A rental firm hires handling robots to factories for a season or a contract. It needs a floor-mounted six-axis robot arm that loads machines, moves castings and stacks boxes for three shifts a day. Each unit changes site several times a year, travels by lorry and fork truck, and is run by people who did not choose it. It will be knocked and run into its end stops. The firm's fitters must be able to change the whole cable set with the robot still bolted down, and find every axis's zero again without measuring equipment.

The firm keeps its own control cabinets (six 400 V drives, 24 V brake outputs), joined to the robot by two cables with size 16 B connectors. It also keeps its floor plates. This is a middle-priced product: cost matters, but a failed hire costs more.

The maker has machining, gear cutting, grinding, sheet metal, painting and assembly, and buys from foundries, forges, moulders, heat treaters, gear finishers, electronics assemblers and drive suppliers.

| Target | Value |
|---|---|
| Yearly volume | 400 |
| Payload | 35 kg, centred up to 150 mm ahead of the tool face and 100 mm to its side |
| Reach to the wrist's centre | 2,538 mm |
| Working zone | full circle round the base; also behind it with the base held still |
| Wrist bend | at least 110° each way |
| Speed | main axes at least 120°/s, wrist axes at least 220°/s |
| Repeatability | within 0.1 mm |
| Mass | at most 700 kg |
| Protection | body IP54, wrist IP67 |
| Tool face | ISO 9409-1-80-6-M8 |
| Floor plate | eight M20 threads at ±196/±164 and ±122/±200 mm |
| Services to the upper arm | 24 signal wires, air at 5 bar |

The designer's answer:

**Holding 35 kg at 2.7 m**

I start with the reach. With the shoulder 145 mm ahead of the turning axis, a lower arm of 1,150, and a forearm 1,225 long set 210 above the elbow axis, the wrist centre lies at 145 + 1,150 + √(210² + 1,225²) = 2,538 mm. The tool face is 175 further on and the load's centre another 150.

I name the axes S, L, U, R, B and T from the base out. L is the hard one. Stretched out, the payload alone asks 343 N × 2.71 m = 930 N m of it. With the links' estimated weights the total is about 3,050 N m.

A parallel link would bring the elbow's motor and reducer down to the shoulder. That takes 25 kg off a 1.15 m lever and saves 280 N m. But a parallelogram cannot pass its dead centres, so it stays under 180° of elbow travel. I need the forearm to swing over and point backward. With the drive at the elbow I get −80° to +206°, and with the arm upright the wrist reaches 1,225 − 145 = 1,080 mm behind the base axis. The direct drive wins.

**What each axis gets**

Planetary gearheads with 3 arc-minutes of play would leave 2.5 mm of loose motion at the load on S, where gravity does not take it up. I buy cycloidal reducers for all six axes, and 400 V servo motors with brakes and absolute encoders. Output is motor torque × ratio × 0.85, or the reducer's limit if that is lower.

| Axis | Ratio | Rated / peak, N m | Steady need, N m |
|---|---|---|---|
| S | 118.7 | 1,876 / 4,550 | none |
| L | 158.6 | 3,136 / 7,840 | about 3,050 |
| U | 129 | 1,225 / 3,063 | about 910 |
| R, B | 90 | 147 / 368 | 343 × 0.34 = 117, plus the wrist's own weight |
| T | 56.25 | 78 / 195 | 343 × 0.10 = 34 |

S only accelerates. The stretched-out payload is 35 × 2.86² = 286 kg m², and bringing it to 180°/s in half a second takes 1,800 N m. The links add some 550 kg m² by my estimate, so with the arm stretched out S needs about 0.6 s at its peak torque.

**Three drives for a slim, washable wrist**

Motors at the wrist would be simplest. But moving two 7.5 kg motors from elbow to wrist adds 15 × 9.81 × 1.24 = 180 N m to L, which then needs 3,230 and has 3,136. It would also take cables through a rolling forearm into an IP67 wrist. So all three wrist motors sit on a plate above the elbow and drive three concentric shafts. Nothing electric runs along the forearm.

The reducers sit at the joints, so the shafts carry little: T's rated 78 N m is 78 / 50 = 1.6 N m in its shaft. That shaft can be 15 mm bar inside a 25 mm tube, inside a 35 mm tube. Whirling decides the supports. Between end bearings 1,053 mm apart the bar would whirl near 1,650 rpm, and it runs at up to 3,100. A ball bearing in a sleeve that joins the two lengths of B tube cuts the longest span to 605 mm and lifts this to about 5,000. Each shaft is located at one place and floats at its other end, because the aluminium around it grows more than steel.

In the wrist, mitre gears turn B's reducer, and a slanted shaft on the far side takes T round the bend to a reducer behind the flange.

R's reducer bears 1,160 N m of tilt, and I estimate 1,800 in the hardest move. Rather than hang a larger reducer on the arm, I stand a steel quill on its carrier, with a needle bearing about 130 mm further on. That should leave the reducer at most 1,030.

**Iron below, aluminium above**

Base, turret and lower arm are sand-cast ductile iron. They carry all the stops but the elbow's dog, and a runaway should dent a lug and not break it, which the stopping forces have yet to show. Weldments would need jigs and stress relief for each of 400 sets a year; patterns pay back sooner. The lower arm is a hollow box, 212 wide and up to 140 deep, with walls about 10 mm thick. L's full 7,840 N m on its section modulus of about 380 cm³ is 21 MPa, so stiffness governs and not strength.

Elbow housing, extension, forearm and wrist body are sand-cast A356, because iron there would weigh 2.7 times as much at the far end of L's lever. Sand casting asks for draft, cores that can be held and cleared, and 3 mm on machined faces. Each reducer's case and carrier sit in pilots, and one diamond pin clocks each of them, so the pin never fights the pilot.

Gears are 16MnCr5, hobbed or milled and carburised. Their flanks are then finished at a gear shop. Brackets are laser-cut sheet.

**A full circle with the cables inside**

A fixed stop would cost S at least (44 + 24) / 213 rad = 18° for the width of dog and stop. I use a lever on the base that the turret's dog pushes aside, 22° each way, onto a buffer and then a cast heel. S gets its ±180°.

A cable loop round the base would lie where fork trucks and feet catch it. The harness rises through S in a steel pipe of 55 mm bore that keeps the grease out. It lies loose there. If only the 290 mm along the axis twist, that is 180 / 0.29 = 620° a metre, and I reckon the screened pairs bear 690. Its base ends are at most 37 mm across, so they pass the pipe and a 112 × 66 window in the base. Gland, saddles and cloth boot all open, so the harness comes out with the robot anchored.

**Building and servicing it**

Assembly goes upward: S reducer into the base, turret, S motor, L reducer and motor, lower arm, elbow, extension, R reducer and quill. The forearm is built on the bench, with its long shafts fed in through the nose. Then come the B and T wheels, the wrist, the wrist motors, the harness, and last the connector plate.

There are five grease rooms, each with an inlet and an outlet plug. Every axis has a reamed 4 mm hole on each side of its joint, and a two-pin gauge finds zero. The turret has four pads with M12 threads for a shipping frame.

**Check against the brief**

- Payload: to be tested. By these estimates the other axes have the torque to hold it at rest, but L has only about 3% in hand, too little to settle on guessed weights. I must work out the links' weights from the model; if L then needs more than 3,136 N m, it gets a larger reducer, and above 3,180 N m a larger motor too. The tilt on the B and T reducers' bearings is still to be confirmed with their supplier.
- Reach: met, 2,538 mm.
- Working zone: met by the axes' travel, ±180° on S and 1,080 mm behind. The harness's life in that twist is to be tested.
- Three shifts a day: missed by the cable loops at shoulder and elbow, which bend tighter than 68 mm at the ends of travel. The life of reducers, bearings and gears is still to be worked out, for a duty cycle agreed with the firm.
- Wrist bend: met, ±125° against 110°.
- Speed: met as top speeds. The slowest main axis does 140°/s against 120 and the slowest wrist axis 250°/s against 220, at motor speeds below 3,830 of 4,000 rpm. With the full load at full stretch it is to be tested.
- Repeatability: to be tested. I expect the flange to whip about 1.5 mm in hard moves before it settles.
- Mass: met, 600 kg against 700.
- IP54 and IP67: to be tested.
- Tool face and floor plate: met, to the given patterns: six M8 on an 80 mm circle, and eight M20 at ±196/±164 and ±122/±200 mm.
- Services: met, 24 wires with an earth, and a 5 mm bore hose; its flow is to be tested.
- Cable change and zeroing on site: provided for, to be tried with the firm's fitters.
- End stops: not shown. At 178°/s the payload alone brings 35 × 4.86² / 2 = 413 J to the elbow's stop, whose buffer gives 4 mm. The forces on lugs, aluminium dog and reducers must be worked out for S, L and U. B has no stop in the model yet and needs one.
- Transport: open. The shipping frame, with its fork pockets, has yet to be designed.
- Control cabinet: the robot has the two 16 B sockets; their pin layout must be agreed with the firm.
- Volume: the processes suit 400 a year. Cost: not costed.

There are three weak spots, and I accept only the last. The cable loops at shoulder and elbow flex to radii of about 42 and 52 mm at the ends of travel, where 68 is usual, so they will wear first. They carry 400 V, and a worn core can give a shock: before any robot goes out on hire, both loops must be widened to keep 68 mm through the whole travel of L and U. I still have to work out each loop's length, and the place and heading of the saddles at its ends, so that the wider loop also clears the turret, the arm and the elbow wherever they stand. The model doesn't have this change yet and still shows the tighter loops. The twist through S has little margin and stays open until the harness has been tested; if it wears early, a longer stretch must be freed to twist. And the bevels have straight teeth, which will be louder than spiral ones.

design.py (build123d, millimetres) builds the pieces and their assembly, and ends with product, the parts list, where each made piece names the folder of its shop programs. Its other words: bodies: what moves as one, the first standing still; joins: how the copies of a body hold; joints: a tree, each at 0 in the pose drawn; stops: copies that meet at the end of a range; loops: pins that close a linkage; couples: gears, screws, belts and cables; followers: pushed along until they touch; order: each copy with the way it comes from, and how far; show: about six seconds of the product at work; stands: false if it is held, hung or bolted down; mounted: what a wall, door or bench holds; pushed: stays until it is moved on; part_of: the larger machine; yearly: how many are made in a year; spec: the ratings, loads, sizes and flows of such a product; drives: what moves each axis; tools: tool points with their payload; harnesses: wires and cables with their ends, holds and runs, cut to length. Part 1 of 5:

FILE: design.py
"""Six-axis handling robot, 35 kg at 2538 mm reach. The axes are S, L, U, R, B and T, from the base out."""
import math
from bisect import bisect
from collections import defaultdict, namedtuple
from functools import cache
from itertools import accumulate

from build123d import *


# ---------------------------------------------------------------- Axes
SHOULDER_X, SHOULDER_Z = 145, 540
ARM_LENGTH = 1150
ELBOW_RISE = 210
FOREARM_LENGTH = 1225
FLANGE_X = 175
POSE_S, POSE_L, FOREARM_SLOPE = 19, -39, 17.6
POSE_U = FOREARM_SLOPE + POSE_L
RANGES = {"S": (-180, 180), "L": (-90, 135), "U": (-80, 206), "R": (-360, 360), "B": (-125, 125), "T": (-360, 360)}
OVERRUN = 2  # degrees from a software limit to its buffer

# ---------------------------------------------------------------- Shop sizes
DRAFT = 1.5
STOCK = 3  # machining allowance on castings
LEAD_IN = 0.5
SLIP = 0.05  # off the shaft, in a pilot (H7/h7) or keyed fit
SPIGOT_SLIP = 0.08  # off a turned spigot between two castings (H7/f7)
SLIDE = 0.03  # off a ground shaft on which hubs and rings slide
PRESS, DRIVE_FIT = 0.01, 0.03  # interference of a bearing's seat in steel (k5, M7), and of a hub, a drawn cup, a diamond pin's shank or a bearing's seat in aluminium
DOWEL, SMALL_DOWEL = (6, 16), (4, 12)  # ISO 2338
# A diamond pin is pressed into a dowel's hole; its free half is a little thinner and relieved to two lands: its hole may lie 0.2 off across them, the small one's 0.05
DIAMOND_LAND, DIAMOND_FLANK, DIAMOND_SLIP = 1, 30, {DOWEL: 0.08, SMALL_DOWEL: 0.03}
HOME_PIN = (4, 6)  # a reamed hole on each side of every axis; at zero a two-pin gauge drops into both
SQUEEZE = 0.15  # a side, on the rubber of seals and caps
BACKLASH = 0.04  # off each tooth, in modules
SHEET, HEAVY_SHEET, BEND_K = 4, 5, 0.38  # brackets; the inner bend radius is one thickness
PT_1_8, PT_1_4, PT_3_8 = 9.7, 13.2, 16.7  # JIS B 0203 pipe threads
PITCH = {3: 0.5, 4: 0.7, 5: 0.8, 6: 1, 8: 1.25, 10: 1.5, 12: 1.75, 16: 2, PT_1_8: 0.9, PT_1_4: 1.35, PT_3_8: 1.35}
CLEAR = {3: 3.4, 4: 4.5, 5: 5.5, 6: 6.6, 8: 9, 10: 11, 12: 13.5, 16: 17.5, 20: 22}
HEAD = {3: 5.5, 4: 7, 5: 8.5, 6: 10, 8: 13, 10: 16, 12: 18, 16: 24, 20: 30}  # ISO 4762
HEX_KEY = {3: 2.5, 4: 3, 5: 4, 6: 5, 8: 6, 10: 8, 12: 10, 16: 14, 20: 17}
SINK = {4: 8, 5: 10, 6: 11, 8: 15, 10: 18, 12: 20, 16: 26}

# ---------------------------------------------------------------- Bought units, their insides
Key = namedtuple("Key", "w h length sunk rise")  # DIN 6885: depth in the shaft, depth in the hub
KEY_35, KEY_19, KEY_15, KEY_TUBE = Key(10, 8, 45, 5, 3.3), Key(6, 6, 25, 3.5, 2.8), Key(5, 5, 12, 3, 2.3), Key(5, 3, 16, 1.9, 1.2)

Plug = namedtuple("Plug", "name d rise reach")  # angled circular plugs
BIG_PLUG, POWER_PLUG, ENCODER_PLUG = Plug("Large power plug", 28, 52, 58), Plug("Power plug", 23, 22, 48), Plug("Encoder plug", 17, 22, 48)
SOCKET_HEIGHT = 14
Frame = namedtuple("Frame", "square plate pilot circle bolt shaft shoulder tip key end_screw cap plug")
FRAME_180 = Frame(180, 18, 114.3, 200, 12, 35, 6, 79, KEY_35, 8, 112, BIG_PLUG)
FRAME_130 = Frame(130, 12, 110, 145, 8, 19, 18, 58, KEY_19, 6, 88, POWER_PLUG)
Servo = namedtuple("Servo", "name frame body length kw rated peak amps kg")
S_SERVO = Servo("S motor", FRAME_180, 215, 255, 2.9, 18.6, 45.1, 11.9, 19.5)
L_SERVO = Servo("L motor", FRAME_180, 220, 260, 3.7, 23.6, 60, 14, 23.5)
U_SERVO = Servo("U motor", FRAME_130, 178, 218, 1.8, 11.5, 28.7, 8.4, 11)
WRIST_SERVO = Servo("Wrist motor", FRAME_130, 135, 175, 0.85, 5.4, 14.2, 3.5, 7.5)
RATED_RPM, TOP_RPM = 1500, 4000

# Two-stage cycloidal reducers: z = 0 is the carrier's face; bolts are (size, radius, angles) in each of three groups; dowel is (radius, angle) in the carrier.
Cycloid = namedtuple("Cycloid", "name body flange carrier length case_top flange_top flange_foot circle bolt plate disc pins pin_circle pin throw module sun planet gear_w eccentric post bore bolts dowel kg")
S_UNIT = Cycloid("S reducer", 310, 356, 270, 108, 15, 53, 82, 334, 12, 38, 18, 52, 280, 9, 1.7, 2, 40, 41, 12, 46, 48, 68, ((12, 119, (6.5, 19.5)),), (122, 210), 56)
L_UNIT = Cycloid("L reducer", 284, 325, 245, 100, 12, 38, 63, 304, 12, 38, 16, 40, 256, 10, 2, 1.5, 17, 67, 12, 44, 50, 58, ((16, 86, (10,)), (10, 110, (7, 21))), (110, 60), 44)
U_UNIT = Cycloid("U reducer", 190, 222, 160, 76, 10, 38, 58, 206, 8, 28, 12, 40, 170, 7, 1.3, 1, 20, 64, 9, 28, 32, 36, ((8, 53, (10,)), (8, 70, (7.5, 22.5))), (73, 27), 14)
CASE_BOLTS, GEAR_SUNK = 16, 4

# Single-stage cycloidal reducers: z = 0 is the carrier's face; case is (diameter, from, to) three times, the flange in the middle; dowels are angles on the two bolt circles.
Flat = namedtuple("Flat", "name ratio carrier length case circle count inner_circle inner_count inner_first dowels shaft kg")
R_UNIT = Flat("R reducer", 80, 100, 60, ((134, 3, 17), (146, 17, 43), (116, 43, 58)), 130, 8, 78, 12, 15, (0, 0), 46, 5.6)
B_UNIT = Flat("B reducer", 80, 96, 48, ((128, 3, 28), (166, 28, 38), (128, 38, 42)), 148, 12, 78, 8, 22.5, (0, 0), 32, 4.6)
T_UNIT = Flat("T reducer", 50, 84, 47, ((108, 5, 23), (136, 23, 39), (104, 39, 47)), 121, 8, 66, 6, 15, (157.5, 45), 32, 3.4)
FLAT_SPIGOT, GREASE_WAY = 56, 4
REDUCER_TORQUES = {"S": (1960, 4900), "L": (3136, 7840), "U": (1225, 3063), "R": (147, 368), "B": (147, 368), "T": (78, 195)}  # N m: rated, and at start and stop
R_TILT = 1160  # N m that R's roller bearing allows; of the 1,800 in the hardest move at rated load, the quill's needle bearing leaves it 770 to 1,030

BEARINGS = {"6814": (70, 90, 10), "6813": (65, 85, 10), "6909": (45, 68, 12), "6807": (35, 47, 7), "6905": (25, 42, 9), "6805": (25, 37, 7), "6902": (15, 28, 7), "6802": (15, 24, 5)}
SEALED = ("6805", "6902", "6802")  # greased for life; the 6902 also part the R grease from the wrist's, inside the B tube
NEEDLE, NEEDLE_RING, RING_SPACER = (18, 24, 12), (15, 18, 16.5), (15, 20, 13)
QUILL_RING, QUILL_BEARING = (50, 58, 22), (58, 72, 22)  # NA 4910
Snap = namedtuple("Snap", "seat groove t wall")  # flat snap rings, SW on a shaft and SB in a bore
SNAPS = {"SW15": Snap(15, 14.4, 1.2, 1.75), "SW35": Snap(35, 34.2, 1.5, 2.3), "SW45": Snap(45, 44.2, 1.5, 2.3), "SW50": Snap(50, 49.2, 1.5, 2.3), "SW65": Snap(65, 64.2, 1.5, 2.3),
         "SB28": Snap(28, 28.7, 1.2, 1.75), "SB42": Snap(42, 42.8, 1.5, 2.3), "SB47": Snap(47, 47.8, 1.5, 2.3), "SB68": Snap(68, 68.8, 1.5, 2.3), "SB72": Snap(72, 72.8, 1.5, 2.3)}
SNAP_PLAY = 0.1
SHIMS = {15: 21, 45: 55}  # DIN 988, bore and outside; each pack is made up to suit the backlash
CLIP_GROOVE, CLIP_T, CLIP_BACK, CLIP_LUG = 29.4, 1.2, 2.9, 4.8  # circlip DIN 472 28
CLINCH_SHANK = 8.7  # M6
PIPE_SEAL, SHAFT_SEAL, TIP_SEAL, FORK_SEAL = (62, 80, 10), (25, 40, 7), (34, 47, 7), (70, 85, 7)
# Buffers cushion the touch; once one has given its stroke, a cast heel beside it lands and takes the rest. A runaway dents the heels and does not break them
Buffer = namedtuple("Buffer", "d high stud stroke")
LEVER_BUFFER, BIG_BUFFER, SMALL_BUFFER = Buffer(40, 30, 10, 10), Buffer(40, 20, 10, 5), Buffer(30, 15, 8, 4)
Saddle = namedtuple("Saddle", "d span width t screw")
BIG_SADDLE, SMALL_SADDLE, CELL_SADDLE = Saddle(44, 66, 26, 2, 6), Saddle(22, 42, 16, 1.5, 5), Saddle(14.5, 28, 12, 1, 4)
# Slit rubber bushes, as fitted: each bore is a little under its bundle; back and front are its ends, from the middle of its saddle.
Bush = namedtuple("Bush", "name d bore back front")
TRUNK_BUSH, ARM_BUSH, BRANCH_BUSH, LEAD_BUSH = Bush("Trunk bush", 44, 29, -18, 18), Bush("Arm bush", 44, 24, -18, 18), Bush("Branch bush", 22, 17, -10, 10), Bush("Lead bush", 22, 14, -10, 10)
POST_BUSH, FENCE_BUSH = Bush("Post bush", 44, 29, -35, 25), Bush("Fence bush", 44, 24, -18, 42)
BUSHES = TRUNK_BUSH, ARM_BUSH, BRANCH_BUSH, LEAD_BUSH, POST_BUSH, FENCE_BUSH
BUSH_SQUEEZE = 0.4

# ---------------------------------------------------------------- Base
FOOT, FOOT_WAIST, FOOT_TOP, FOOT_RELIEF, SPOT_FACE = 227.5, 213, 30, 6, 2
ANCHORS = [(sx * x, sy * y) for x, y in ((196, 164), (122, 200)) for sx in (1, -1) for sy in (1, -1)]
BASE_DOWELS = [(sx * 70, sy * 198) for sx in (1, -1) for sy in (1, -1)]
CONE_R, CONE_TOP_R, BASE_TOP, BASE_WALL = 193, 178, 183, 17
BOX_BACK, BOX_FRONT, BOX_HALF, BOX_TOP, BOX_WALL = -376, -218, 138, 215, 15
DATUM_X, DATUM_Y = (-140, 140), 230  # two locating faces on the far side
DECK_Z, SUMP_Z, SEAL_Z = 130, 145, 150  # the deck that closes the S grease room
LEVER_X, LEVER_Z, LEVER_LENGTH, LEVER_HALF, LEVER_T, LEVER_SWING = -342, 228, 150, 12, 25, 22
LEVER_PIN, LEVER_THREAD, LEVER_HEAD = 16, (12, 18), (24, 11)  # shoulder screw ISO 7379 16 x 16
LEVER_BOSS = (30, 4)  # under the connector box's roof: it keeps the pivot's thread blind
LEVER_BUFFER_AT, LEVER_BUFFER_Z, ANVIL_FOOT, ANVIL_TOP, ANVIL_HEEL = 84, 237, 222, 254, (108, 137)  # the cast lugs that stop the lever
DUCT_TOP, BULKHEAD_X, GLAND_AT = 168, -200, (0, 76)  # the wall that shuts the connector box
GLAND_SIZE, GLAND_WINDOW = (148, 86, 22), (112, 66)  # the window lets the plugs and a hand into the cable room
GLAND_HOLES, SWIVEL_AT = [(y, z) for y in (65, -65) for z in (29, -29)], (-90, 62)

# ---------------------------------------------------------------- Turret
TURRET_Z, DISC_TOP, DRUM_TOP = 259, 290, 335
DISC_X, DISC_R, DRUM_R = -30, 216, 166
SKIRT_Z, SKIRT_R, SKIRT_WALL = 214, 185, 8
SKIRT_RELIEF = (358, 13)  # diameter and depth, cut true to the pilot where the skirt turns round the S case's screw heads
CARRIER_Z = BASE_TOP + S_UNIT.flange_foot
PAD_X, PAD_Y, PAD_W, PAD_TOP, PAD_HOLES = 105, 235, 40, 331, (277, 315)
UPRIGHT_R, UPRIGHT_NEAR, UPRIGHT_FAR, L_MOTOR_Y = 168, -50, 14, 24
EYE_Y, EYE_HOLES = (-33, -13), [(222, 712), (182, 729)]
CENTRE_TEETH, S_PINION_TEETH, CENTRE_GEAR_Z, CENTRE_GEAR_W, GEAR_ROOF = 98, 44, 276, 16, 296
CENTRE_BEARINGS, CENTRE_RELIEF = (-30, GEAR_ROOF - CARRIER_Z), 83  # from the carrier's face: the centre gear stands on one in the carrier, and the turret holds the other
S_MOTOR_ANGLE, S_MOTOR_Z = 115, 425
DOG_X, DOG_D, DOG_LENGTH = 213, 44, 25  # cast on under the table
PIPE_BORE, PIPE_FOOT, PIPE_TOP, PIPE_SEAT = 55, 128, 344, (308, DRUM_TOP - STOCK)
PIPE_TIGHT = 0.06  # in the turret, H7/s6
PIPE_GROOVE = (59, 333, 342)  # diameter, from, to: a tie draws the boot's cuff into it
HOME_PAD_ANGLE, HOME_PAD_R, HOME_PAD_W = 258, 189, 48
SWITCH_DOG_ANGLE, SWITCH_PAD_R, SWITCH_PAD_W, SWITCH_DOG_HOLES = 188, 187, 16, (224, 246)  # two screws keep the threads for a zone switch's dog
# The harness runs straight out from the S axis to its saddle on the post, which stands at an angle between the S motor and the lower arm's plane; the saddle's place is along the post.
POST_TURN, POST_SADDLE = 17, (-180, 458)
# The cloth boot from the pipe to the post's bush; its sections are (out from the axis, z, lean, inner radius).
BOOT_T, BOOT_TIE, BOOT_CUFF = 1, (1.4, 4.8), 9
BOOT_FOOT = [(0, PIPE_GROOVE[1], 0, PIPE_GROOVE[0] / 2), (0, 340, 0, PIPE_GROOVE[0] / 2), (0, PIPE_GROOVE[2], 0, 31), (0, 349, 0, 31)]
BOOT_BELLY = [(10, 365, 10, 43), (29, 388, 27, 51), (53, 413, 45, 54), (78, 433, 62, 53), (104, 447, 77, 47), (131, 454, 87, 37)]
BOOT_NECK = [(-POST_SADDLE[0] - POST_BUSH.front + out, POST_SADDLE[1], 90, POST_BUSH.d / 2 + BUSH_SQUEEZE) for out in (0, BOOT_CUFF)]

# ---------------------------------------------------------------- Lower arm: z runs from the shoulder to the elbow
HUB_R, TOP_HUB_R, SHANK_HALF, ARM_WALL, ARM_EDGE, CORE_EDGE, ARM_PARTING = 160, 125, 106, 10, 20, 13, -165
HUB_IN, HUB_OUT, DISH_Y, DISH_R = -103, -215, -192, 122
SHANK_OUT, CRANK_IN, CRANK_OUT = -243, -156, -273
TOP_HUB_IN, TOP_HUB_OUT, CROWN_PAD_ANGLE = -125, -190, 105
L_CARRIER_Y = UPRIGHT_NEAR - L_UNIT.flange_foot
LUG_R, LUG_FRONT, LUG_BACK, LUG_Y, L_STOP_Y, LUG_HEEL = 222, 56, 16, -54, -75, (174, 198)  # the shoulder's stop lug
U_STOP_R, U_STOP_Y, U_HEEL_Y, U_LUG_Y, U_DOG_HALF = 128, -106, -88, -76, 17  # the elbow's stop, and half the angle that its dog takes up with both buffers
U_LUG_HALF = 180 - (RANGES["U"][1] - RANGES["U"][0]) / 2 - OVERRUN - U_DOG_HALF
# The core is held from both halves of the mould; the outer plugs lie under the guards
CORE_PLUG_D, CORE_PLUGS = 70, (("+Y", HUB_IN, (0, 380)), ("+Y", CRANK_IN, (0, 870)), ("-Y", SHANK_OUT, (-35, 215)), ("-Y", CRANK_OUT, (0, 870)))
GUARD_HALF, GUARD_SCREW_X, GUARD_STEP = 85, 45, 14
LOW_GUARD_Y, LOW_GUARD_Z, LOW_GUARD_SPAN, LOW_SADDLE_Z = -255, 275, (82, 297), 192
TOP_GUARD_Y, TOP_GUARD_Z, TOP_GUARD_SPAN, TOP_SADDLE_Z = -281, 824, (722, 927), 744

# ---------------------------------------------------------------- Elbow and forearm: x runs along the R axis
RING_R, RING_NEAR, RING_FAR, U_MOTOR_Y = 118, -75, -38, -30
U_CARRIER_Y = RING_NEAR - U_UNIT.flange_foot
MOTOR_X, CASE_BACK, CASE_FRONT, CASE_FLOOR, CASE_WEB = 88, 112, 236, 183, 206
CASE_NEAR, CASE_STEP, CASE_FAR, CASE_LOW, CASE_HIGH, CASE_DRAFT = -142, -16, 117, 68, 134, 1
HAUNCH_X, HAUNCH_FAR, HAUNCH_FOOT = 115, 80, -270  # the haunch that ties the U ring to the whole underside of the gear case
WRIST_MOTORS = {"R": (-85, 0), "B": (51, 68), "T": (51, -68)}
MOTOR_PLATE_NEAR, MOTOR_PLATE_EYE = CASE_NEAR - 8, (101, 15)
EAR_TOP, EAR_T, EAR_SLOT, USER_AT, AIR_AT = 196, 8, 12, (-14, 166), (28, 166)
WHEEL_MODULE, WHEEL_TEETH, PINION_TEETH, WHEEL_W, PINION_W, PINION_LENGTH = 2, 45, 40, 12, 16, 66
WHEEL_X = {"T": 116, "B": 133, "R": 150}  # the T and B wheels may stand 2.5 off either way
R_BEARING_X, B_BEARING_X, T_BEARING_X = 188, 174, 136
EXTENSION_R, EXTENSION_FLANGE_R, EXTENSION_FLANGE_T, EXTENSION_SPIGOT, COLLAR_X = 78, 98, 14, 150, 515
ROOT_X, ROOT_R, ROOT_END, CONE_END, TUBE_R, TUBE_WALL = COLLAR_X + R_UNIT.case[1][2], 73, 625, 760, 47, 7
ROOT_FLOOR, ROOT_SEAT, ROOT_WALL_X, TIP_CORE = 598, 616, 692, 44
QUILL_X, QUILL_FLANGE, QUILL_D, QUILL_BORE, QUILL_BEARING_X = COLLAR_X + R_UNIT.length, 12, 62, 32, 663
TUBE_BOSSES, TUBE_BOSS_Z = (832, 1028), 59
# x, near side, far side, half height, fullness
NECK_ROWS = [(1045, -47, 47, 47, 2), (1062, -46.5, 46, 46.5, 2), (1085, -43, 40, 41, 2.2), (1110, -37, 33, 35, 2.7), (1135, -37, 31.5, 34, 3.3), (1160, -39.5, 31.5, 34, 3.8),
             (1190, -41.5, 31.5, 34.5, 4), (1215, -41.5, 31.5, 35, 4), (1240, -41, 31.5, 35, 4), (1260, -39.5, 31.5, 34.5, 3.7), (1275, -38, 31.5, 34, 3.4)]

# ---------------------------------------------------------------- Wrist: the origin is where R, B and T meet
TIP_NEAR, TIP_FAR, TIP_NOSE, TIP_BORE, TIP_FLOOR, TIP_BEARINGS = -44, 33, 50, 55, -65, (-49, -35)
FORK_NEAR, FORK_FAR, COVER_Y, LEDGE_Y, BRIDGE_X = -46, 35, 57, 49, 66
NOSE_R, NOSE_X, SIDE_COVER_T = 68, 122, 28
T_CARRIER_X = NOSE_X + T_UNIT.case[1][2]
FLANGE_D, FLANGE_PILOT, FLANGE_CIRCLE = 100, 50, 80  # ISO 9409-1-80-6-M8
# Bevel gears, all in pairs of one size
Bevel = namedtuple("Bevel", "teeth cone")
B_MITRE, T_MITRE, CROSS_BEVEL, NOSE_BEVEL = Bevel(20, 45), Bevel(14, 45), Bevel(14, 30), Bevel(18, 15)
BEVEL_MODULE, BEVEL_FACE, BEVEL_TIP, BEVEL_ROOT = 2.5, 6, 2, 2.6
SLANT, SLANT_Y = 30, 95
SLANT_LENGTH = SLANT_Y / math.sin(math.radians(SLANT))
NOSE_APEX = SLANT_Y / math.tan(math.radians(SLANT))
BLOCK_FROM, BLOCK_STEP, BLOCK_TO, BLOCK_THIN, BLOCK_HALF, BLOCK_EAR = 42, 89, 101, 15, 18, (59, 87, 7, 33)
BLOCK_SCREWS, BLOCK_DOWELS = ([(x, z) for x in row for z in (27, -27)] for row in ((65, 81), (73,)))
CROSS_FROM, CROSS_TO, CROSS_SPIGOT, CROSS_CIRCLE, SHIM = 27, 54, 42, 52, 1
CROSS_END = CROSS_TO + 1.5  # the housing runs on past its bearings, for the groove of a snap ring
MITRE_BACK = 28
# Concentric shafts: outside, bore, from, to. R is located in the gear case, B and T at their bevels; the other ends float
B_STEADY_X, T_STEADY_X = ROOT_WALL_X + 8, 742  # they run at up to 3,400 rpm, and with these supports whirl only above 5,000
SLEEVE_D, TUBE_SEAT, END_FLOAT, SEAL_LEAD = 33, 22, 4, (1.3, 5)
SEAL_LAND = (ROOT_WALL_X - 8, B_STEADY_X + 10)  # from, to: the B tube is induction hardened to 55 HRC under the seal's lip, and ground without lead
R_SHAFT, T_SHAFT = (35, 27, 204, 537), (15 - SLIDE, 0, WHEEL_X["T"], FOREARM_LENGTH - 14.65)
B_SHAFT = (25 - SLIDE, 17, 148, T_STEADY_X - 4)
FRONT_B_SHAFT = (*B_SHAFT[:2], T_STEADY_X + BEARINGS["6802"][2], FOREARM_LENGTH - 64)

# ---------------------------------------------------------------- Cable brackets and the connector plate
POST_Y, POST_TOP, POST_BACK, POST_FRONT, POST_BROW = BIG_SADDLE.d / 2, 505, -229, -166, -118
POST_LUG, POST_TIE_HOLE = (-255, 398), (-247, 389)  # a tie holds the pale sleeve to a lug behind the post: its upper corner and its hole
FENCE_Y, FENCE_BACK, FENCE_FRONT, FENCE_TAB = -309, -207, -88, 373
FENCE_SADDLE, FENCE_SLOPE, FENCE_TIE_HOLES = (-116, 388), 22, [(-197, 361), (-171, 361)]
SHELF_SCREWS = [(-PAD_X, y) for y in (-200, -165, -130)]
WEB_AT, WEB_LEAN, WEB_LENGTH, CHEEK_Y, CHEEK_SADDLE, CHEEK_SLOPE = (312, -38), 27, 92, -345, (203, -130), 24
BRACKET_SCREWS, CHEEK_TIE_HOLE = [(x, z) for x in (143, 181) for z in (50, -50)], (272, -58)
HOOD_Y, HOOD_W, HOOD_SCREWS, HOOD_SPARE = -40, 104, [(134, 112), (170, 112)], (122, 134)  # a third screw keeps a thread for the user's clip
HOOD_SADDLE, HOOD_SADDLE_Z, TOP_SADDLE, TOP_SADDLE_TURN = (213, 16), 126, (148, 78), 110
TURRET_SADDLE = (-188, 105)
LEAD_BRACKET, LEAD_SCREWS = (-98, 186, -139, -81), [(138, -100), (174, -100)]  # back, front, low and high edge
LEAD_SADDLES = {"side": ((40, -110), 180), "rear": ((-84, -110), 165)}  # place and heading
PLATE_HALF, PLATE_FOOT, PLATE_TOP, PLATE_T, GASKET, GASKET_FITTED = 134, 10, 214, 6, 2, 1.6
PLATE_SCREWS = [(y, z) for y in (-120, 0, 120) for z in (20, 207)] + [(y, 112) for y in (-127, 127)]
MAIN_SOCKETS = {"power": (-92, 88), "signal": (-12, 88)}  # their plugs are 60 wide over the levers
BASE_USER_AT, BASE_AIR_AT, EARTH_AT, EARTH_TERMINAL_AT = (50, 62), (92, 62), (-52, 48), (108, 40)
SOCKET_HOLES, SOCKET_WINDOW = [(y, z) for y in (16, -16) for z in (51.5, -51.5)], (35, 85)  # size 16 B housing
USER_HOLES, USER_WINDOW = [(y, z) for y in (12.3, -12.3) for z in (12.3, -12.3)], 25  # MIL-DTL-26482, shell 16
BOARD_SIZE, BOARD_AT, BOARD_T, STANDOFF = (104, 84), (62, 148), 1.6, 10
BOARD_HOLES = [(x, y) for x in (47, -47) for y in (37, -37)]
CELLS, CELL_LENGTH = [(y, 168) for y in (-98, -56, -14)], 50
BAR_AT, BAR_SIZE, BAR_WAYS, BAR_PITCH, BAR_HOLES = (45, 175), (96, 10, 12), 9, 8, [(42, 0), (-42, 0)]  # the earth bar
MODULE_SIZE, MODULE_PITCH = (34, 14.4, 37), 14.7  # the power socket's four contact modules
ARM_EARTH_AT = (0, 335)  # under the harness


# ================================================================ Sketches and features
SIDES = {"+X": Vector(1, 0, 0), "-X": Vector(-1, 0, 0), "+Y": Vector(0, 1, 0), "-Y": Vector(0, -1, 0), "+Z": Vector(0, 0, 1), "-Z": Vector(0, 0, -1)}
CUT = Mode.SUBTRACT


def polar(r, angle, centre=(0, 0)):
    return centre[0] + r * math.cos(math.radians(angle)), centre[1] + r * math.sin(math.radians(angle))


def circle_of(d, count, first=0, centre=(0, 0)):
    return [polar(d / 2, first + 360 * k / count, centre) for k in range(count)]


def around(centre, offsets):
    return [(centre[0] + u, centre[1] + v) for u, v in offsets]


def flipped(centres):
    return [(u, -v) for u, v in centres]


def point(axis, level, uv):
    """A sketch across X is drawn in (y, z), across Y in (x, z), across Z in (x, y)."""
    u, v = uv
    return Vector({"X": (level, u, v), "Y": (u, level, v), "Z": (u, v, level)}[axis])


def upward(edges):
    face = Face(Wire(edges))
    return face if face.normal_at().Z > 0 else -face


def outline(corners):
    """A sketch through corners (u, v) or (u, v, radius)."""
    runs = []
    for before, here, after in zip(corners[-1:] + corners[:-1], corners, corners[1:] + corners[:1]):
        p = Vector(here[:2])
        if len(here) == 2:
            runs.append([p])
            continue
        a, b = (Vector(before[:2]) - p).normalized(), (Vector(after[:2]) - p).normalized()
        half = math.acos(a.dot(b)) / 2
        reach = here[2] / math.tan(half)
        runs.append([p + a * reach, p + (a + b).normalized() * (here[2] / math.sin(half) - here[2]), p + b * reach])
    return joined(runs)


def joined(runs):
    """A sketch of corners (one point) and arcs (three points), with straight lines between them."""
    edges = []
    for run, following in zip(runs, runs[1:] + runs[:1]):
        if len(run) == 3:
            edges.append(Edge.make_three_point_arc(*run))
        if (Vector(run[-1]) - Vector(following[0])).length > 1e-6:
            edges.append(Edge.make_line(run[-1], following[0]))
    return upward(edges)


def wrapped(circles):
    """A sketch wrapped anticlockwise round circles (u, v, radius); a negative radius is a hollow."""
    normals = [math.degrees(math.atan2(b[1] - a[1], b[0] - a[0]) - math.acos((a[2] - b[2]) / math.dist(a[:2], b[:2]))) for a, b in zip(circles, circles[1:] + circles[:1])]
    runs = []
    for (u, v, r), start, end in zip(circles, normals[-1:] + normals[:-1], normals):
        sweep = (end - start) % 360 if r > 0 else -((start - end) % 360)
        runs.append([polar(r, start + sweep * f, (u, v)) for f in (0, 0.5, 1)])
    return joined(runs)


def oblong(u0, u1, v0, v1, r=0):
    return outline([(u, v, r) if r else (u, v) for u, v in ((u0, v0), (u1, v0), (u1, v1), (u0, v1))])


def square(side, r, centre=(0, 0)):
    return oblong(centre[0] - side / 2, centre[0] + side / 2, centre[1] - side / 2, centre[1] + side / 2, r)


def disc(d, centre=(0, 0)):
    return Pos(*centre) * Face(Wire.make_circle(d / 2))


def pad(axis, start, end, sketch, draft=0, mode=Mode.ADD):
    """Extrudes one sketch, or several, along an axis from start to end."""
    way = SIDES["+" + axis] * math.copysign(1, end - start)
    plane = Pos(point(axis, start, (0, 0))) * {"X": Plane.YZ, "Y": Plane.XZ, "Z": Plane.XY}[axis].location
    faces = [plane * face for face in (sketch if isinstance(sketch, list) else [sketch])]
    extrude([face if face.normal_at().dot(way) > 0 else -face for face in faces], abs(end - start), dir=way, taper=draft, mode=mode)


def spin(profile, axis="Z", centres=((0, 0),), mode=Mode.ADD):
    """Revolves a profile of (radius, level) corners, or a sketch of one, about an axis through each centre."""
    along, across = SIDES["+" + axis], SIDES["+Y" if axis == "X" else "+X"]
    sketch = profile if isinstance(profile, Face) else outline(profile)
    for centre in centres:
        origin = point(axis, 0, centre)
        revolve(Plane(origin, across, across.cross(along)).location * sketch, Axis(origin, along), mode=mode)


def stepped(outside, inside=()):
    """The profile of a turned piece from its steps (diameter, from, to), with a lead-in on each outside corner but those of screw holes."""
    def side(steps, sign):
        corners = []
        for k, (d, a, b) in enumerate(steps):
            c, r = min(LEAD_IN, (b - a) / 4), d / 2
            first = k == 0 or sign * (d - steps[k - 1][0]) > 2 * c
            last = k == len(steps) - 1 or sign * (d - steps[k + 1][0]) > 2 * c
            corners += [(r - sign * c, a), (r, a + c)] if first and d > (0 if sign > 0 else 14) else [(r, a)]
            corners += [(r, b - c), (r - sign * c, b)] if last and d > (0 if sign > 0 else 14) else [(r, b)]
        return corners
    return side(outside, 1) + side(inside or [(0, outside[0][1], outside[-1][2])], -1)[::-1]


def ring(bore, d, start, end):
    return [(bore / 2, start), (d / 2, start), (d / 2, end), (bore / 2, end)]


# Machined holes. kind: "drill", "ream", "tap", "sink" (flat-bottomed), "countersink", "groove" (in a bore) or "seat" (bored, with a lead-in). up points out of the work.
Holes = namedtuple("Holes", "kind up mouths d depth")


def holes(kind, side, level, centres, d, depth):
    return Holes(kind, SIDES[side], [point(side[1], level, c) for c in centres], d, depth)


def radial_holes(kind, angle, r, heights, d, depth, draft=0):
    """Toward the S axis; with draft, square to a pad that hangs from the turret's table."""
    lean = math.tan(math.radians(draft))
    return Holes(kind, Vector(*polar(1, angle), -lean).normalized(), [point("Z", z, polar(r - lean * (TURRET_Z - z), angle)) for z in heights], d, depth)


def dowel_holes(side, level, centres, pin=DOWEL):
    return holes("ream", side, level, centres, pin[0], pin[1] / 2 + 1)


def home_hole(side, level, centre):
    return holes("ream", side, level, [centre], *HOME_PIN)


def deburred(table, mouths, through):
    """Countersinks for the hole ends that lie open to the hand; through gives the length of the holes that are open at both."""
    ends = {f"{name} mouths": (table[name], 0) for name in (*mouths, *through)} | {f"{name} exits": (table[name], length) for name, length in through.items()}
    return {name: Holes("countersink", -h.up if length else h.up, [mouth - h.up * length for mouth in h.mouths], h.d + 2 * LEAD_IN, LEAD_IN) for name, (h, length) in ends.items()}


def tap_drill(h):
    return h.d - PITCH[h.d], h.depth + 3 * PITCH[h.d]


def machine(table):
    """Cuts a table of holes from the piece being built."""
    for h in table.values():
        r, over = h.d / 2, 0 if h.kind == "groove" else 0.5
        wall = [(r + LEAD_IN, over), (r + LEAD_IN, 0), (r, -LEAD_IN)] if h.kind == "seat" else [(r, over)]
        floor = [(r, 0), (0, -r)] if h.kind == "countersink" else [(r, -h.depth), (0, -h.depth)]
        if h.kind == "tap":
            core, deep = tap_drill(h)
            floor = [(r, -h.depth), (core / 2, -h.depth), (core / 2, -deep), (0, -deep)]
        tool = Solid.revolve(Plane.XZ.location * outline([(0, over)] + wall + floor), 360, Axis.Z)
        add([Plane(mouth, z_dir=h.up).location * tool for mouth in h.mouths], mode=CUT)


def snap_groove(name, face, side):
    """(diameter, from, to) of the groove for a ring that bears on a face from one side."""
    return SNAPS[name].groove, *sorted((face, face + side * (SNAPS[name].t + SNAP_PLAY)))


def cut_grooves(*snaps, axis="Z"):
    """Each is (ring, face, side)."""
    for snap in snaps:
        d, start, end = snap_groove(*snap)
        spin(ring(*sorted((d, 2 * SNAPS[snap[0]].seat - d)), start, end), axis, mode=CUT)


def key_sketch(key, middle):
    r, half = key.w / 2, (key.length - key.w) / 2
    return wrapped([(0, middle - half, r), (0, middle + half, r)])


def keyseat(key, d, middle):
    pad("X", d / 2 - key.sunk, d / 2 + 0.1, key_sketch(key, middle), mode=CUT)


def keyway(key, d, start, end):
    pad("Z", start, end, oblong(0, d / 2 + key.rise, -key.w / 2, key.w / 2), mode=CUT)


def tooth_half(module, teeth, r):
    """Half the angle that a 20 degree involute tooth takes up at radius r."""
    pitch_r, pressure = module * teeth / 2, math.radians(20)
    at_r = math.acos(min(pitch_r * math.cos(pressure) / r, 1))
    return math.degrees((math.pi / 2 - BACKLASH) / teeth + math.tan(pressure) - pressure - math.tan(at_r) + at_r)


@cache
def spur(module, teeth):
    """A spur gear's sketch, with a tooth on +X."""
    pitch_r = module * teeth / 2
    root, tip = pitch_r - 1.25 * module, pitch_r + module
    foot = max(root, pitch_r * math.cos(math.radians(20)))
    flank = [(r, tooth_half(module, teeth, r)) for r in (foot, (foot + tip) / 2, tip)]
    runs = []
    for k in range(teeth):
        a = 360 * k / teeth
        tooth = [[polar(r, a - h) for r, h in flank], [polar(r, a + h) for r, h in flank[::-1]]]
        runs += [[polar(root, a - flank[0][1])], *tooth, [polar(root, a + flank[0][1])]] if foot > root + 0.1 else tooth
    return joined(runs)


def tip_d(module, teeth):
    return module * (teeth + 2)


def cut_teeth(module, teeth, start, end):
    pad("Z", start, end, Face(Wire.make_circle(tip_d(module, teeth) / 2 + 1), [spur(module, teeth).outer_wire()]), mode=CUT)


def in_mesh(teeth, turn, mate_teeth, bearing):
    """The turn of a mate that lies in the direction bearing from a gear with a tooth at turn."""
    return bearing + 180 + 180 / mate_teeth + (bearing - turn) * teeth / mate_teeth


def allowance(angle, t=SHEET):
    return math.radians(abs(angle)) * t * (1 + BEND_K)


def fold(flat, bends, t=SHEET):
    """Folds a flat blank. Each bend is (a point on its middle line, the direction toward the flange, angle), and lies on the flange of the one before."""
    place = Location()
    for at, toward, angle in bends:
        half, line = allowance(angle, t) / 2, Pos(*at) * Rot(0, 0, toward)
        strip = lambda a, b: (flat & line * oblong(a, b, -900, 900)).faces()
        extrude([place * face for face in strip(-900, -half)], t, dir=Plane(place).z_dir)
        zone = (line.inverse() * strip(-half, half)[0]).bounding_box()
        centre = Vector(-half, 0, 2 * t if angle > 0 else -t)
        hinge = Plane(place * line * Pos(centre))
        section = Pos(-half, 0, 0) * Plane.YZ.location * oblong(zone.min.Y, zone.max.Y, 0, t)
        revolve(place * line * section, Axis(hinge.origin, hinge.y_dir * -math.copysign(1, angle)), abs(angle))
        place = place * line * Pos(centre) * Rot(0, -angle, 0) * Pos(-centre) * Pos(-2 * half, 0, 0) * line.inverse()
        flat = strip(half, 900)[0]
    extrude(place * flat, t, dir=Plane(place).z_dir)


def pierced(sketch, *openings):
    return Face(sketch.outer_wire(), [o.outer_wire() for o in openings])


def discs(d, centres):
    return [disc(d, c) for c in centres]


def saddle_holes(saddle, centre, heading):
    return [polar(saddle.span / 2, heading + side, centre) for side in (90, -90)]


def neck_section(x, near, far, half, fullness):
    """A closed curve across X between an ellipse (fullness 2) and a rectangle, in two halves that lean in from the parting."""
    middle, wide, edges = (near + far) / 2, (far - near) / 2, []
    lean = math.tan(math.radians(DRAFT)) * half * (fullness - 2) / 2
    for high in (half, -half):
        fine = []
        for k in range(201):
            c, s = polar(1, 0.9 * k)
            rise = abs(s) ** (2 / fullness) if 0 < k < 200 else 0
            fine.append(Vector(x, middle + (wide - lean * rise) * math.copysign(abs(c) ** (2 / fullness), c), high * rise))
        run = [0, *accumulate((b - a).length for a, b in zip(fine, fine[1:]))]
        spots = [(bisect(run, s := run[-1] * k / 12) - 1, s) for k in range(1, 12)]
        points = [fine[0], *(fine[i] + (fine[i + 1] - fine[i]) * ((s - run[i]) / (run[i + 1] - run[i])) for i, s in spots), fine[-1]]
        ways = [Vector(0, -lean, way * high).normalized() * (run[-1] / 12) for way in (1, -1)]
        edges.append(Edge.make_spline(points, ways, parameters=list(range(13)), scale=False))
    return Face(Wire(edges))


def edges_at(part, axis, level):
    """The edges that lie wholly in one plane across an axis."""
    k = "XYZ".index(axis)
    return [e for e in part.edges() if all(abs(tuple(e @ f)[k] - level) < 1e-3 for f in (0, 0.4, 1))]


# ================================================================ Base
def case_bolts(unit, first=0, centre=(0, 0)):
    return circle_of(unit.circle, CASE_BOLTS, first + 180 / CASE_BOLTS, centre)


def carrier_bolts(unit, size, first=0, centre=(0, 0)):
    """Three groups, between the crankshafts; first is the direction of a crankshaft."""
    return [polar(r, first + group + side * a, centre) for d, r, angles in unit.bolts if d == size for group in (60, 180, 300) for a in angles for side in (1, -1)]


def case_dowel(unit, first=0, centre=(0, 0)):
    """One diamond pin clocks each reducer's case to its link, and one its carrier."""
    return [polar(unit.circle / 2, first + (unit.dowels[0] if isinstance(unit, Flat) else 0), centre)]


def carrier_dowel(unit, first=0, centre=(0, 0)):
    r, angle = (unit.inner_circle / 2, unit.dowels[1]) if isinstance(unit, Flat) else unit.dowel
    return [polar(r, first + angle, centre)]


ANVIL_FACE = LEVER_HALF + LEVER_BUFFER.high
HEEL_SWING = LEVER_SWING + round(math.degrees(LEVER_BUFFER.stroke / LEVER_BUFFER_AT))


def by_lever(side, along, across, swing=LEVER_SWING):
    """A point beside the lever when it has swung to one side."""
    return polar(across, side * (swing + 90), polar(along, side * swing, (LEVER_X, 0)))


def by_heel(side, along, off):
    return by_lever(side, along, LEVER_HALF + off, HEEL_SWING)


def anvil_sketch(side):
    """The top of a lug: the buffer's seat, the heel right behind the turret's dog, and a buttress to the box's side wall."""
    seat = [(*by_lever(side, LEVER_BUFFER_AT + along, ANVIL_FACE), 3) for along in (-24, 27)]
    heel = [(*by_heel(side, along, 0.5 - STOCK), 3) for along in ANVIL_HEEL]
    return outline([*seat, *heel, (-207, side * (BOX_HALF - 6), 6), (-268, side * (BOX_HALF - 6), 20), (*by_lever(side, LEVER_BUFFER_AT - 24, ANVIL_FACE + 16), 10)])


def lever_buffer(side):
    lean = math.tan(math.radians(DRAFT))
    mouth = point("Z", LEVER_BUFFER_Z, by_lever(side, LEVER_BUFFER_AT, ANVIL_FACE - lean * (ANVIL_TOP - LEVER_BUFFER_Z)))
    return Holes("tap", point("Z", lean, polar(-1, side * (LEVER_SWING + 90))).normalized(), [mouth], LEVER_BUFFER.stud, 12)


BOX_INNER = BOX_FRONT - BOX_WALL - 4
BASE_HOLES = {
    "reducer pilot": holes("seat", "+Z", BASE_TOP, [(0, 0)], S_UNIT.body, 29),
    "reducer screws": holes("tap", "+Z", BASE_TOP, case_bolts(S_UNIT, S_MOTOR_ANGLE + POSE_S), 12, 25),
    "reducer dowel": dowel_holes("+Z", BASE_TOP, case_dowel(S_UNIT, S_MOTOR_ANGLE + POSE_S)),
    "S home": radial_holes("ream", HOME_PAD_ANGLE, CONE_TOP_R + 4.5, [DECK_Z + 8], *HOME_PIN),
    "seal seat": holes("seat", "+Z", SEAL_Z, [(0, 0)], PIPE_SEAL[1], PIPE_SEAL[2]),
    "lever pivot": holes("tap", "+Z", LEVER_Z, [(LEVER_X, 0)], LEVER_THREAD[0], LEVER_THREAD[1] + 3),
    "far buffer": lever_buffer(1),
    "near buffer": lever_buffer(-1),
    "anchor faces": holes("sink", "+Z", FOOT_TOP, ANCHORS, 40, SPOT_FACE),
    "anchors": holes("drill", "+Z", FOOT_TOP, ANCHORS, CLEAR[20], FOOT_TOP + 1),
    "locating holes": holes("ream", "+Z", FOOT_TOP, BASE_DOWELS, 12, FOOT_TOP),
    "plate screws": holes("tap", "-X", BOX_BACK, PLATE_SCREWS, 6, 14),
    "gland screws": holes("tap", "-X", BULKHEAD_X, around(GLAND_AT, GLAND_HOLES), 5, 9.5),
    "air swivel": holes("tap", "-X", BULKHEAD_X, [SWIVEL_AT], PT_3_8, BOX_WALL + 3),
    "earth bar": holes("tap", "-X", BOX_INNER, around(BAR_AT, BAR_HOLES), 5, 9.5),
    "grease outlet": holes("tap", "+X", 181.5, [(0, 151)], PT_3_8, 14),
    "grease way": holes("drill", "+X", 181.5, [(0, 151)], 8, 36),
}


@cache
def base_skin():
    with BuildPart() as box:
        pad("Z", FOOT_RELIEF, BOX_TOP, oblong(BOX_BACK - 40, BOX_FRONT, -BOX_HALF - 2, BOX_HALF + 2, 18), 1)
        fillet(edges_at(box, "Z", BOX_TOP), 8)
        pad("X", BOX_BACK, BOX_BACK - 50, square(600, 0), mode=CUT)
    with BuildPart() as rib:
        pad("Z", FOOT_TOP - 5, 176, wrapped([(150, 0, 15), (208, 0, 14)]), 3)
        fillet(edges_at(rib, "Z", 176), 5)
    with BuildPart() as skin:
        quarter = [(FOOT_WAIST, 88, 20), (FOOT, 112, 20), (FOOT, 192, 30), (186, FOOT, 30), (98, FOOT, 20), (78, FOOT_WAIST, 20)]
        half = quarter + [(-x, y, r) for x, y, r in quarter[::-1]]
        pad("Z", FOOT_RELIEF, FOOT_TOP, outline(half + [(x, -y, r) for x, y, r in half[::-1]]), DRAFT)
        fillet(edges_at(skin, "Z", FOOT_TOP), 4)
        pad("Y", FOOT - 3, DATUM_Y, [outline([(x - 20, FOOT_RELIEF), (x + 20, FOOT_RELIEF), (x + 19, 25), (x - 19, 25)]) for x in DATUM_X])
        sole = [(FOOT - 1, 116, 8), (FOOT - 1, 191, 30), (185, FOOT - 1, 30), (100, FOOT - 1, 8), (100, 165, 8), (155, 116, 8)]
        pad("Z", FOOT_RELIEF, 0, [outline([(sx * x, sy * y, r) for x, y, r in sole]) for sx in (1, -1) for sy in (1, -1)], 3)
        spin([(0, FOOT_TOP - 1), (CONE_R + 9, FOOT_TOP - 1), (CONE_R + 9, FOOT_TOP), (CONE_R, FOOT_TOP, 8), (CONE_TOP_R, BASE_TOP), (0, BASE_TOP)])
        add([Rot(0, 0, a) * rib.part for a in (45, 135, 225, 315)])
        add(box.part)
        pad("Z", FOOT_RELIEF, DUCT_TOP, oblong(BOX_FRONT - 30, -90, -BOX_HALF - 2, BOX_HALF + 2), 1)
        pad("Z", BOX_TOP - 1, LEVER_Z, disc(48, (LEVER_X, 0)), 10)
        pad("Z", ANVIL_TOP, DUCT_TOP - 1, [anvil_sketch(side) for side in (1, -1)], -DRAFT)
        rough = S_UNIT.body / 2 - STOCK
        spin([(0, SEAL_Z), (50, SEAL_Z), (54, SUMP_Z), (rough - 1, SUMP_Z, 4), (rough, BASE_TOP), (0, BASE_TOP)], mode=CUT)
    return skin.part


@cache
def base_room():
    """The connector box, and beyond its bulkhead the cable room, which drains through the foot."""
    with BuildPart() as room:
        inner, roof, (wide, high) = BOX_HALF - BOX_WALL - 2, BOX_TOP - BOX_WALL, GLAND_WINDOW
        spin([(0, -1), (CONE_R - BASE_WALL, -1), (CONE_R - BASE_WALL, FOOT_TOP), (CONE_R - BASE_WALL - 10, DECK_Z, 12), (34, DECK_Z), (34, SEAL_Z + 6), (0, SEAL_Z + 6)])
        pad("X", BOX_BACK - 6, BOX_INNER, oblong(-inner, inner, 30, roof, 14))
        pad("Z", roof, roof - LEVER_BOSS[1], disc(LEVER_BOSS[0], (LEVER_X, 0)), 30, CUT)
        for start, end in ((BOX_INNER, BULKHEAD_X), (BULKHEAD_X + BOX_WALL, -100)):
            pad("X", start, end, oblong(-inner, inner, 30, DECK_Z - 8, 14))
        pad("X", BULKHEAD_X, BULKHEAD_X + BOX_WALL, Pos(*GLAND_AT) * oblong(-wide / 2, wide / 2, -high / 2, high / 2, 10))
    return room.part


def make_base():
    with BuildPart() as base:
        add(base_skin())
        add(base_room(), mode=CUT)
        start, end = ANVIL_HEEL[0] - 3, ANVIL_HEEL[1] + 6
        pad("Z", ANVIL_FOOT, ANVIL_TOP, [outline([by_heel(side, *c) for c in ((start, 0), (end, 0), (end, -8), (start, -8))]) for side in (1, -1)], mode=CUT)
        machine(BASE_HOLES)
    return base.part


def lever_flat():
    return outline([(-22, -22, 21), (22, -22, 12), (42, -LEVER_HALF, 12), (LEVER_LENGTH, -LEVER_HALF, 8), (LEVER_LENGTH, LEVER_HALF, 8), (42, LEVER_HALF, 12), (22, 22, 12), (-22, 22, 21)])


LEVER_HOLES = {
    "head": holes("sink", "+Z", LEVER_T, [(0, 0)], LEVER_HEAD[0] + 2, LEVER_T - LEVER_PIN + 0.2),
    "pivot": holes("ream", "+Z", LEVER_T, [(0, 0)], LEVER_PIN, LEVER_T + 2),
}


def make_stop_lever():
    """Swings aside before the turret's dog, so that S turns a full circle and still has a hard stop."""
    with BuildPart() as lever:
        pad("Z", 0, LEVER_T, lever_flat())
        machine(LEVER_HOLES)
    return lever.part


# ================================================================ Turret
SHOULDER = (SHOULDER_X, SHOULDER_Z)
S_MOTOR_AT = polar(S_UNIT.module * (CENTRE_TEETH + S_PINION_TEETH) / 2, S_MOTOR_ANGLE)
TURRET_DRAINS = [(-215, -70), (-215, 70), (10, -190), (62, 181)]
PEDESTAL_HOLES = [(75, 355), (112, 350)]
L_CASE_BOLTS = case_bolts(L_UNIT, -90 - POSE_L, SHOULDER)


def motor_bolts(frame, centre=(0, 0)):
    return circle_of(frame.circle, 4, 45, centre)


def on_arm(lean, x, z):
    """Where a point of the lower arm lies on the turret, with the arm at that angle."""
    return polar(z, 90 - lean, polar(x, -lean, SHOULDER))


FRONT_STOP, BACK_STOP = RANGES["L"][1] + OVERRUN, RANGES["L"][0] - OVERRUN
FRONT_SEAT, BACK_SEAT = LUG_FRONT + BIG_BUFFER.high, LUG_BACK - BIG_BUFFER.high

TURRET_HOLES = {
    "carrier pilot": holes("seat", "-Z", TURRET_Z, [(0, 0)], S_UNIT.carrier, CARRIER_Z - TURRET_Z),
    "skirt relief": holes("sink", "-Z", SKIRT_Z, [(0, 0)], *SKIRT_RELIEF),
    "carrier dowel": dowel_holes("-Z", CARRIER_Z, carrier_dowel(S_UNIT, S_MOTOR_ANGLE)),
    "bearing seat": holes("seat", "-Z", GEAR_ROOF, [(0, 0)], BEARINGS["6814"][1], BEARINGS["6814"][2] + 0.2),
    "bearing relief": holes("sink", "-Z", GEAR_ROOF + 10, [(0, 0)], CENTRE_RELIEF, 2),
    "pipe seat": holes("seat", "-Z", PIPE_SEAT[0], [(0, 0)], PIPE_SEAL[0], PIPE_SEAT[1] - PIPE_SEAT[0] + 1),
    "motor base pilot": holes("seat", "+Z", DRUM_TOP, [S_MOTOR_AT], FRAME_180.pilot, 7),
    "S motor screws": holes("tap", "+Z", DRUM_TOP, motor_bolts(FRAME_180, S_MOTOR_AT), 12, 26),
    "carrier heads": holes("sink", "+Z", DRUM_TOP, carrier_bolts(S_UNIT, 12, S_MOTOR_ANGLE), SINK[12], 18),
    "carrier screws": holes("drill", "+Z", DRUM_TOP - 18, carrier_bolts(S_UNIT, 12, S_MOTOR_ANGLE), CLEAR[12], 54),
    "saddle": holes("tap", "+Z", DISC_TOP, saddle_holes(SMALL_SADDLE, TURRET_SADDLE, 90), 5, 11),
    "drains": holes("drill", "+Z", DISC_TOP, TURRET_DRAINS, 8, 33),
    "S grease inlet": holes("tap", "+Z", DRUM_TOP - STOCK, [(-80, -14)], PT_1_4, 14),
    "S grease way": holes("drill", "+Z", DRUM_TOP - STOCK, [(-80, -14)], 8, 38),
    "reducer pilot": holes("seat", "-Y", UPRIGHT_NEAR, [SHOULDER], L_UNIT.body, 39),
    "reducer screws": holes("tap", "-Y", UPRIGHT_NEAR, L_CASE_BOLTS, 12, 24),
    "reducer dowel": dowel_holes("-Y", UPRIGHT_NEAR, case_dowel(L_UNIT, -90 - POSE_L, SHOULDER)),
    "S home": radial_holes("ream", HOME_PAD_ANGLE, HOME_PAD_R, [SKIRT_Z + 16], *HOME_PIN, DRAFT),
    "switch dog": radial_holes("tap", SWITCH_DOG_ANGLE, SWITCH_PAD_R, SWITCH_DOG_HOLES, 5, SKIRT_WALL + 4, DRAFT),
    "L home": home_hole("+X", SHOULDER_X + UPRIGHT_R + 3, (-20, SHOULDER_Z)),
    "clamping holes": holes("drill", "-Y", UPRIGHT_NEAR, L_CASE_BOLTS[::2], 8, UPRIGHT_FAR - UPRIGHT_NEAR),
    "near shipping pads": holes("tap", "-Y", -PAD_Y, [(s * PAD_X, z) for s in (1, -1) for z in PAD_HOLES], 12, 18),
    "L motor pilot": holes("seat", "+Y", L_MOTOR_Y, [SHOULDER], FRAME_180.pilot, 33),
    "L motor screws": holes("tap", "+Y", L_MOTOR_Y, motor_bolts(FRAME_180, SHOULDER), 12, 20),
    "far shipping pads": holes("tap", "+Y", PAD_Y, [(s * PAD_X, z) for s in (1, -1) for z in PAD_HOLES], 12, 18),
    "L grease outlet": holes("tap", "+Y", UPRIGHT_FAR - STOCK, [polar(120, 90, SHOULDER)], PT_3_8, 22),
    "lifting eye": holes("drill", "-Y", EYE_Y[0], EYE_HOLES, 9, 22),
    "tie holes": holes("drill", "-Y", UPRIGHT_NEAR + STOCK, PEDESTAL_HOLES, 8, 60),
    "bracket screws": holes("tap", "+Z", DRUM_TOP, SHELF_SCREWS, 8, 16),
}
TURRET_BURRS = deburred(TURRET_HOLES, ("near shipping pads", "far shipping pads"),
                        {"drains": DISC_TOP - TURRET_Z, "lifting eye": EYE_Y[1] - EYE_Y[0], "tie holes": UPRIGHT_FAR - UPRIGHT_NEAR - 2 * STOCK})
SHIPPING_PADS = [outline([(x - PAD_W / 2 - 1, TURRET_Z), (x + PAD_W / 2 + 1, TURRET_Z), (x + PAD_W / 2 - 1, PAD_TOP, 5), (x - PAD_W / 2 + 1, PAD_TOP, 5)]) for x in (PAD_X, -PAD_X)]
L_MOTOR_PAD = square(FRAME_180.square + 4, 22, SHOULDER)


@cache
def turret_skin():
    near, far, cast_top = UPRIGHT_NEAR + STOCK, UPRIGHT_FAR - STOCK, DRUM_TOP - STOCK
    with BuildPart() as upright:
        pad("Y", near, far, wrapped([(62, 284, 10), (224, 284, 10), (283, 366, -46), (*SHOULDER, UPRIGHT_R + 3), (7, 366, -46)]))
        fillet(edges_at(upright, "Y", far), 8)
    with BuildPart() as skin:
        pad("Z", TURRET_Z, DISC_TOP, wrapped([(DISC_X, 0, DISC_R), (205, -45, 35), (205, 70, 35)]), DRAFT)
        fillet(edges_at(skin, "Z", DISC_TOP), 5)
        spin([(SKIRT_R - SKIRT_WALL, TURRET_Z), (SKIRT_R - SKIRT_WALL + 1, SKIRT_Z), (SKIRT_R - 1, SKIRT_Z), (SKIRT_R, TURRET_Z)])
        for angle, r, width in ((HOME_PAD_ANGLE, HOME_PAD_R, HOME_PAD_W), (SWITCH_DOG_ANGLE, SWITCH_PAD_R, SWITCH_PAD_W)):
            pad("Z", TURRET_Z, SKIRT_Z + 3, Rot(0, 0, angle) * oblong(SKIRT_R - 6, r, -width / 2, width / 2), DRAFT)
        pad("Z", TURRET_Z, TURRET_Z - DOG_LENGTH, wrapped([(SKIRT_R - 3, -18, 4), (DOG_X, 0, DOG_D / 2), (SKIRT_R - 3, 18, 4)]), DRAFT)
        spin([(0, DISC_TOP - 1), (DRUM_R + 10, DISC_TOP - 1), (DRUM_R + 10, DISC_TOP), (DRUM_R, DISC_TOP, 8), (DRUM_R - 8, cast_top, 10), (0, cast_top)])
        pad("Y", -PAD_Y, PAD_Y, SHIPPING_PADS)
        pad("Z", TURRET_Z, DRUM_TOP, square(FRAME_180.square + 6, 24, S_MOTOR_AT), DRAFT)
        pad("Z", cast_top - 4, DRUM_TOP, discs(26, SHELF_SCREWS), 5)
        add(upright.part)
        pad("Y", near, UPRIGHT_NEAR, disc(2 * UPRIGHT_R, SHOULDER))
        pad("Y", far, L_MOTOR_Y, L_MOTOR_PAD)
        for x in (132, 200):  # gussets under the L motor
            pad("X", x, x + 22, outline([(0, 285), (98, 285), (92, 345, 30), (0, 448)]))
        pad("Y", *EYE_Y, outline([(140, 690), (238, 660), (238, 745, 12), (158, 745, 12)]))
        for lean, seat, way in ((FRONT_STOP, FRONT_SEAT, 1), (BACK_STOP, BACK_SEAT, -1)):
            root = math.sqrt((UPRIGHT_R + 12) ** 2 - seat ** 2)
            horn = [(*on_arm(lean, seat, LUG_R + 24), 4), (*on_arm(lean, seat + way * 28, LUG_R + 20), 6)]
            pad("Y", L_STOP_Y - BIG_BUFFER.d / 2, 2, outline([(*on_arm(lean, seat, root), 2), *horn, (*on_arm(lean, seat + way * 44, root), 4)]))
            pad("Y", near + 2, 0, outline([on_arm(lean, seat + way * x, z) for x, z in ((2, root - 30), (2, LUG_R + 12), (26, LUG_R + 12), (64, root - 30))]))
    return skin.part


@cache
def turret_room():
    """The gear rooms of S and L."""
    with BuildPart() as room:
        gear_r = tip_d(S_UNIT.module, CENTRE_TEETH) / 2 + 4
        spin([(0, TURRET_Z - 1), (gear_r, TURRET_Z - 1), (gear_r, GEAR_ROOF, 3), (28, GEAR_ROOF), (28, DRUM_TOP + 6), (0, DRUM_TOP + 6)])
        pad("Z", CENTRE_GEAR_Z - 4, DRUM_TOP + 6, disc(102, S_MOTOR_AT))
        rough = L_UNIT.body / 2 - STOCK
        spin([(0, UPRIGHT_NEAR - 6), (rough, UPRIGHT_NEAR - 6), (rough, -8, 3), (52, -8), (52, L_MOTOR_Y + 6), (0, L_MOTOR_Y + 6)], "Y", [SHOULDER])
    return room.part


def make_turret():
    with BuildPart() as turret:
        add(turret_skin())
        chamfer([edge for y in (-PAD_Y, L_MOTOR_Y, PAD_Y) for edge in edges_at(turret, "Y", y)], LEAD_IN)
        add(turret_room(), mode=CUT)
        machine(TURRET_HOLES | TURRET_BURRS)
    return turret.part


MOTOR_BASE_H, MOTOR_BASE_SPIGOT = S_MOTOR_Z - DRUM_TOP, 5
MOTOR_BASE_HOLES = {
    "motor pilot": holes("seat", "+Z", MOTOR_BASE_H, [(0, 0)], FRAME_180.pilot, 6),
    "motor screws": holes("drill", "+Z", MOTOR_BASE_H, motor_bolts(FRAME_180), CLEAR[12], MOTOR_BASE_H + 1),
}


@cache
def motor_base_skin():
    """Lifts the S motor over the turret's screws."""
    with BuildPart() as skin:
        lobes = [c for a in (45, 135, 225, 315) for c in ((*polar(FRAME_180.circle / 2, a), 17), (*polar(104, a + 45), -39))]
        pad("Z", 0, MOTOR_BASE_H, wrapped(lobes), DRAFT)
        pad("Z", 0, -MOTOR_BASE_SPIGOT, disc(FRAME_180.pilot - SPIGOT_SLIP))
        spin([(0, -MOTOR_BASE_SPIGOT), (49, -MOTOR_BASE_SPIGOT), (49, 0), (53, MOTOR_BASE_H), (0, MOTOR_BASE_H)], mode=CUT)
    return skin.part


def make_motor_base():
    with BuildPart() as base:
        add(motor_base_skin())
        chamfer(max(edges_at(base, "Z", -MOTOR_BASE_SPIGOT), key=lambda e: e.length), LEAD_IN)
        machine(MOTOR_BASE_HOLES)
    return base.part


PIPE_R, PIPE_SEAT_R = (PIPE_SEAL[0] - SLIP) / 2, (PIPE_SEAL[0] + PIPE_TIGHT) / 2
PIPE_PROFILE = stepped([(2 * PIPE_R, PIPE_FOOT, PIPE_TOP)], [(PIPE_BORE, PIPE_FOOT, PIPE_TOP)])
PIPE_PROFILE[:2] = [(PIPE_R - 1.6, PIPE_FOOT), (PIPE_R, PIPE_FOOT + 6),  # a 15 degree nose finds the seal's lip
                    (PIPE_R, PIPE_SEAT[0]), (PIPE_SEAT_R, PIPE_SEAT[0]), (PIPE_SEAT_R, PIPE_GROOVE[1]), *((PIPE_GROOVE[0] / 2, z) for z in PIPE_GROOVE[1:]), (PIPE_R, PIPE_GROOVE[2])]


def make_cable_pipe():
    """Leads the harness through the S reducer and keeps the grease from it."""
    with BuildPart() as pipe:
        spin(PIPE_PROFILE)
    return pipe.part


def boot_shape(side, foot=BOOT_FOOT, neck=BOOT_NECK, cloth=0):
    """One side of the boot's seam, filled: a full belly between two straight cuffs."""
    def sections(rows):
        flare = dict.fromkeys((foot[-1], *BOOT_BELLY[:2]), cloth / 2)  # where the belly swells, its outside lies lower than its inside
        return [Pos(x, 0, z - flare.get((x, z, lean, r), 0)) * Rot(0, lean, 0) * joined([[polar(r + cloth, side * a) for a in (0, 90, 180)]]) for x, z, lean, r in rows]

    with BuildPart() as shape:
        loft(sections(foot), ruled=True)
        loft(sections([foot[-1], *BOOT_BELLY, neck[0]]))
        loft(sections(neck), ruled=True)
    return shape.part


def boot_half(side):
    """Two halves shed dust and splash from the pipe's mouth and leave the wires room to twist. Sewn along the back, they close round the harness by hook-and-loop tape, not drawn."""
    with BuildPart() as half:
        add(boot_shape(side, cloth=BOOT_T))
        add(boot_shape(side), mode=CUT)
    return half.part


def make_near_boot_half():
    return boot_half(1)


def make_far_boot_half():
    return boot_half(-1)


# ================================================================ Lower arm
ELBOW = (0, ARM_LENGTH)
HUB_PILLARS = (-30, 90, 210)
RIM_HOLES = [polar(141, a) for a in (0, 180, 240, 300)]
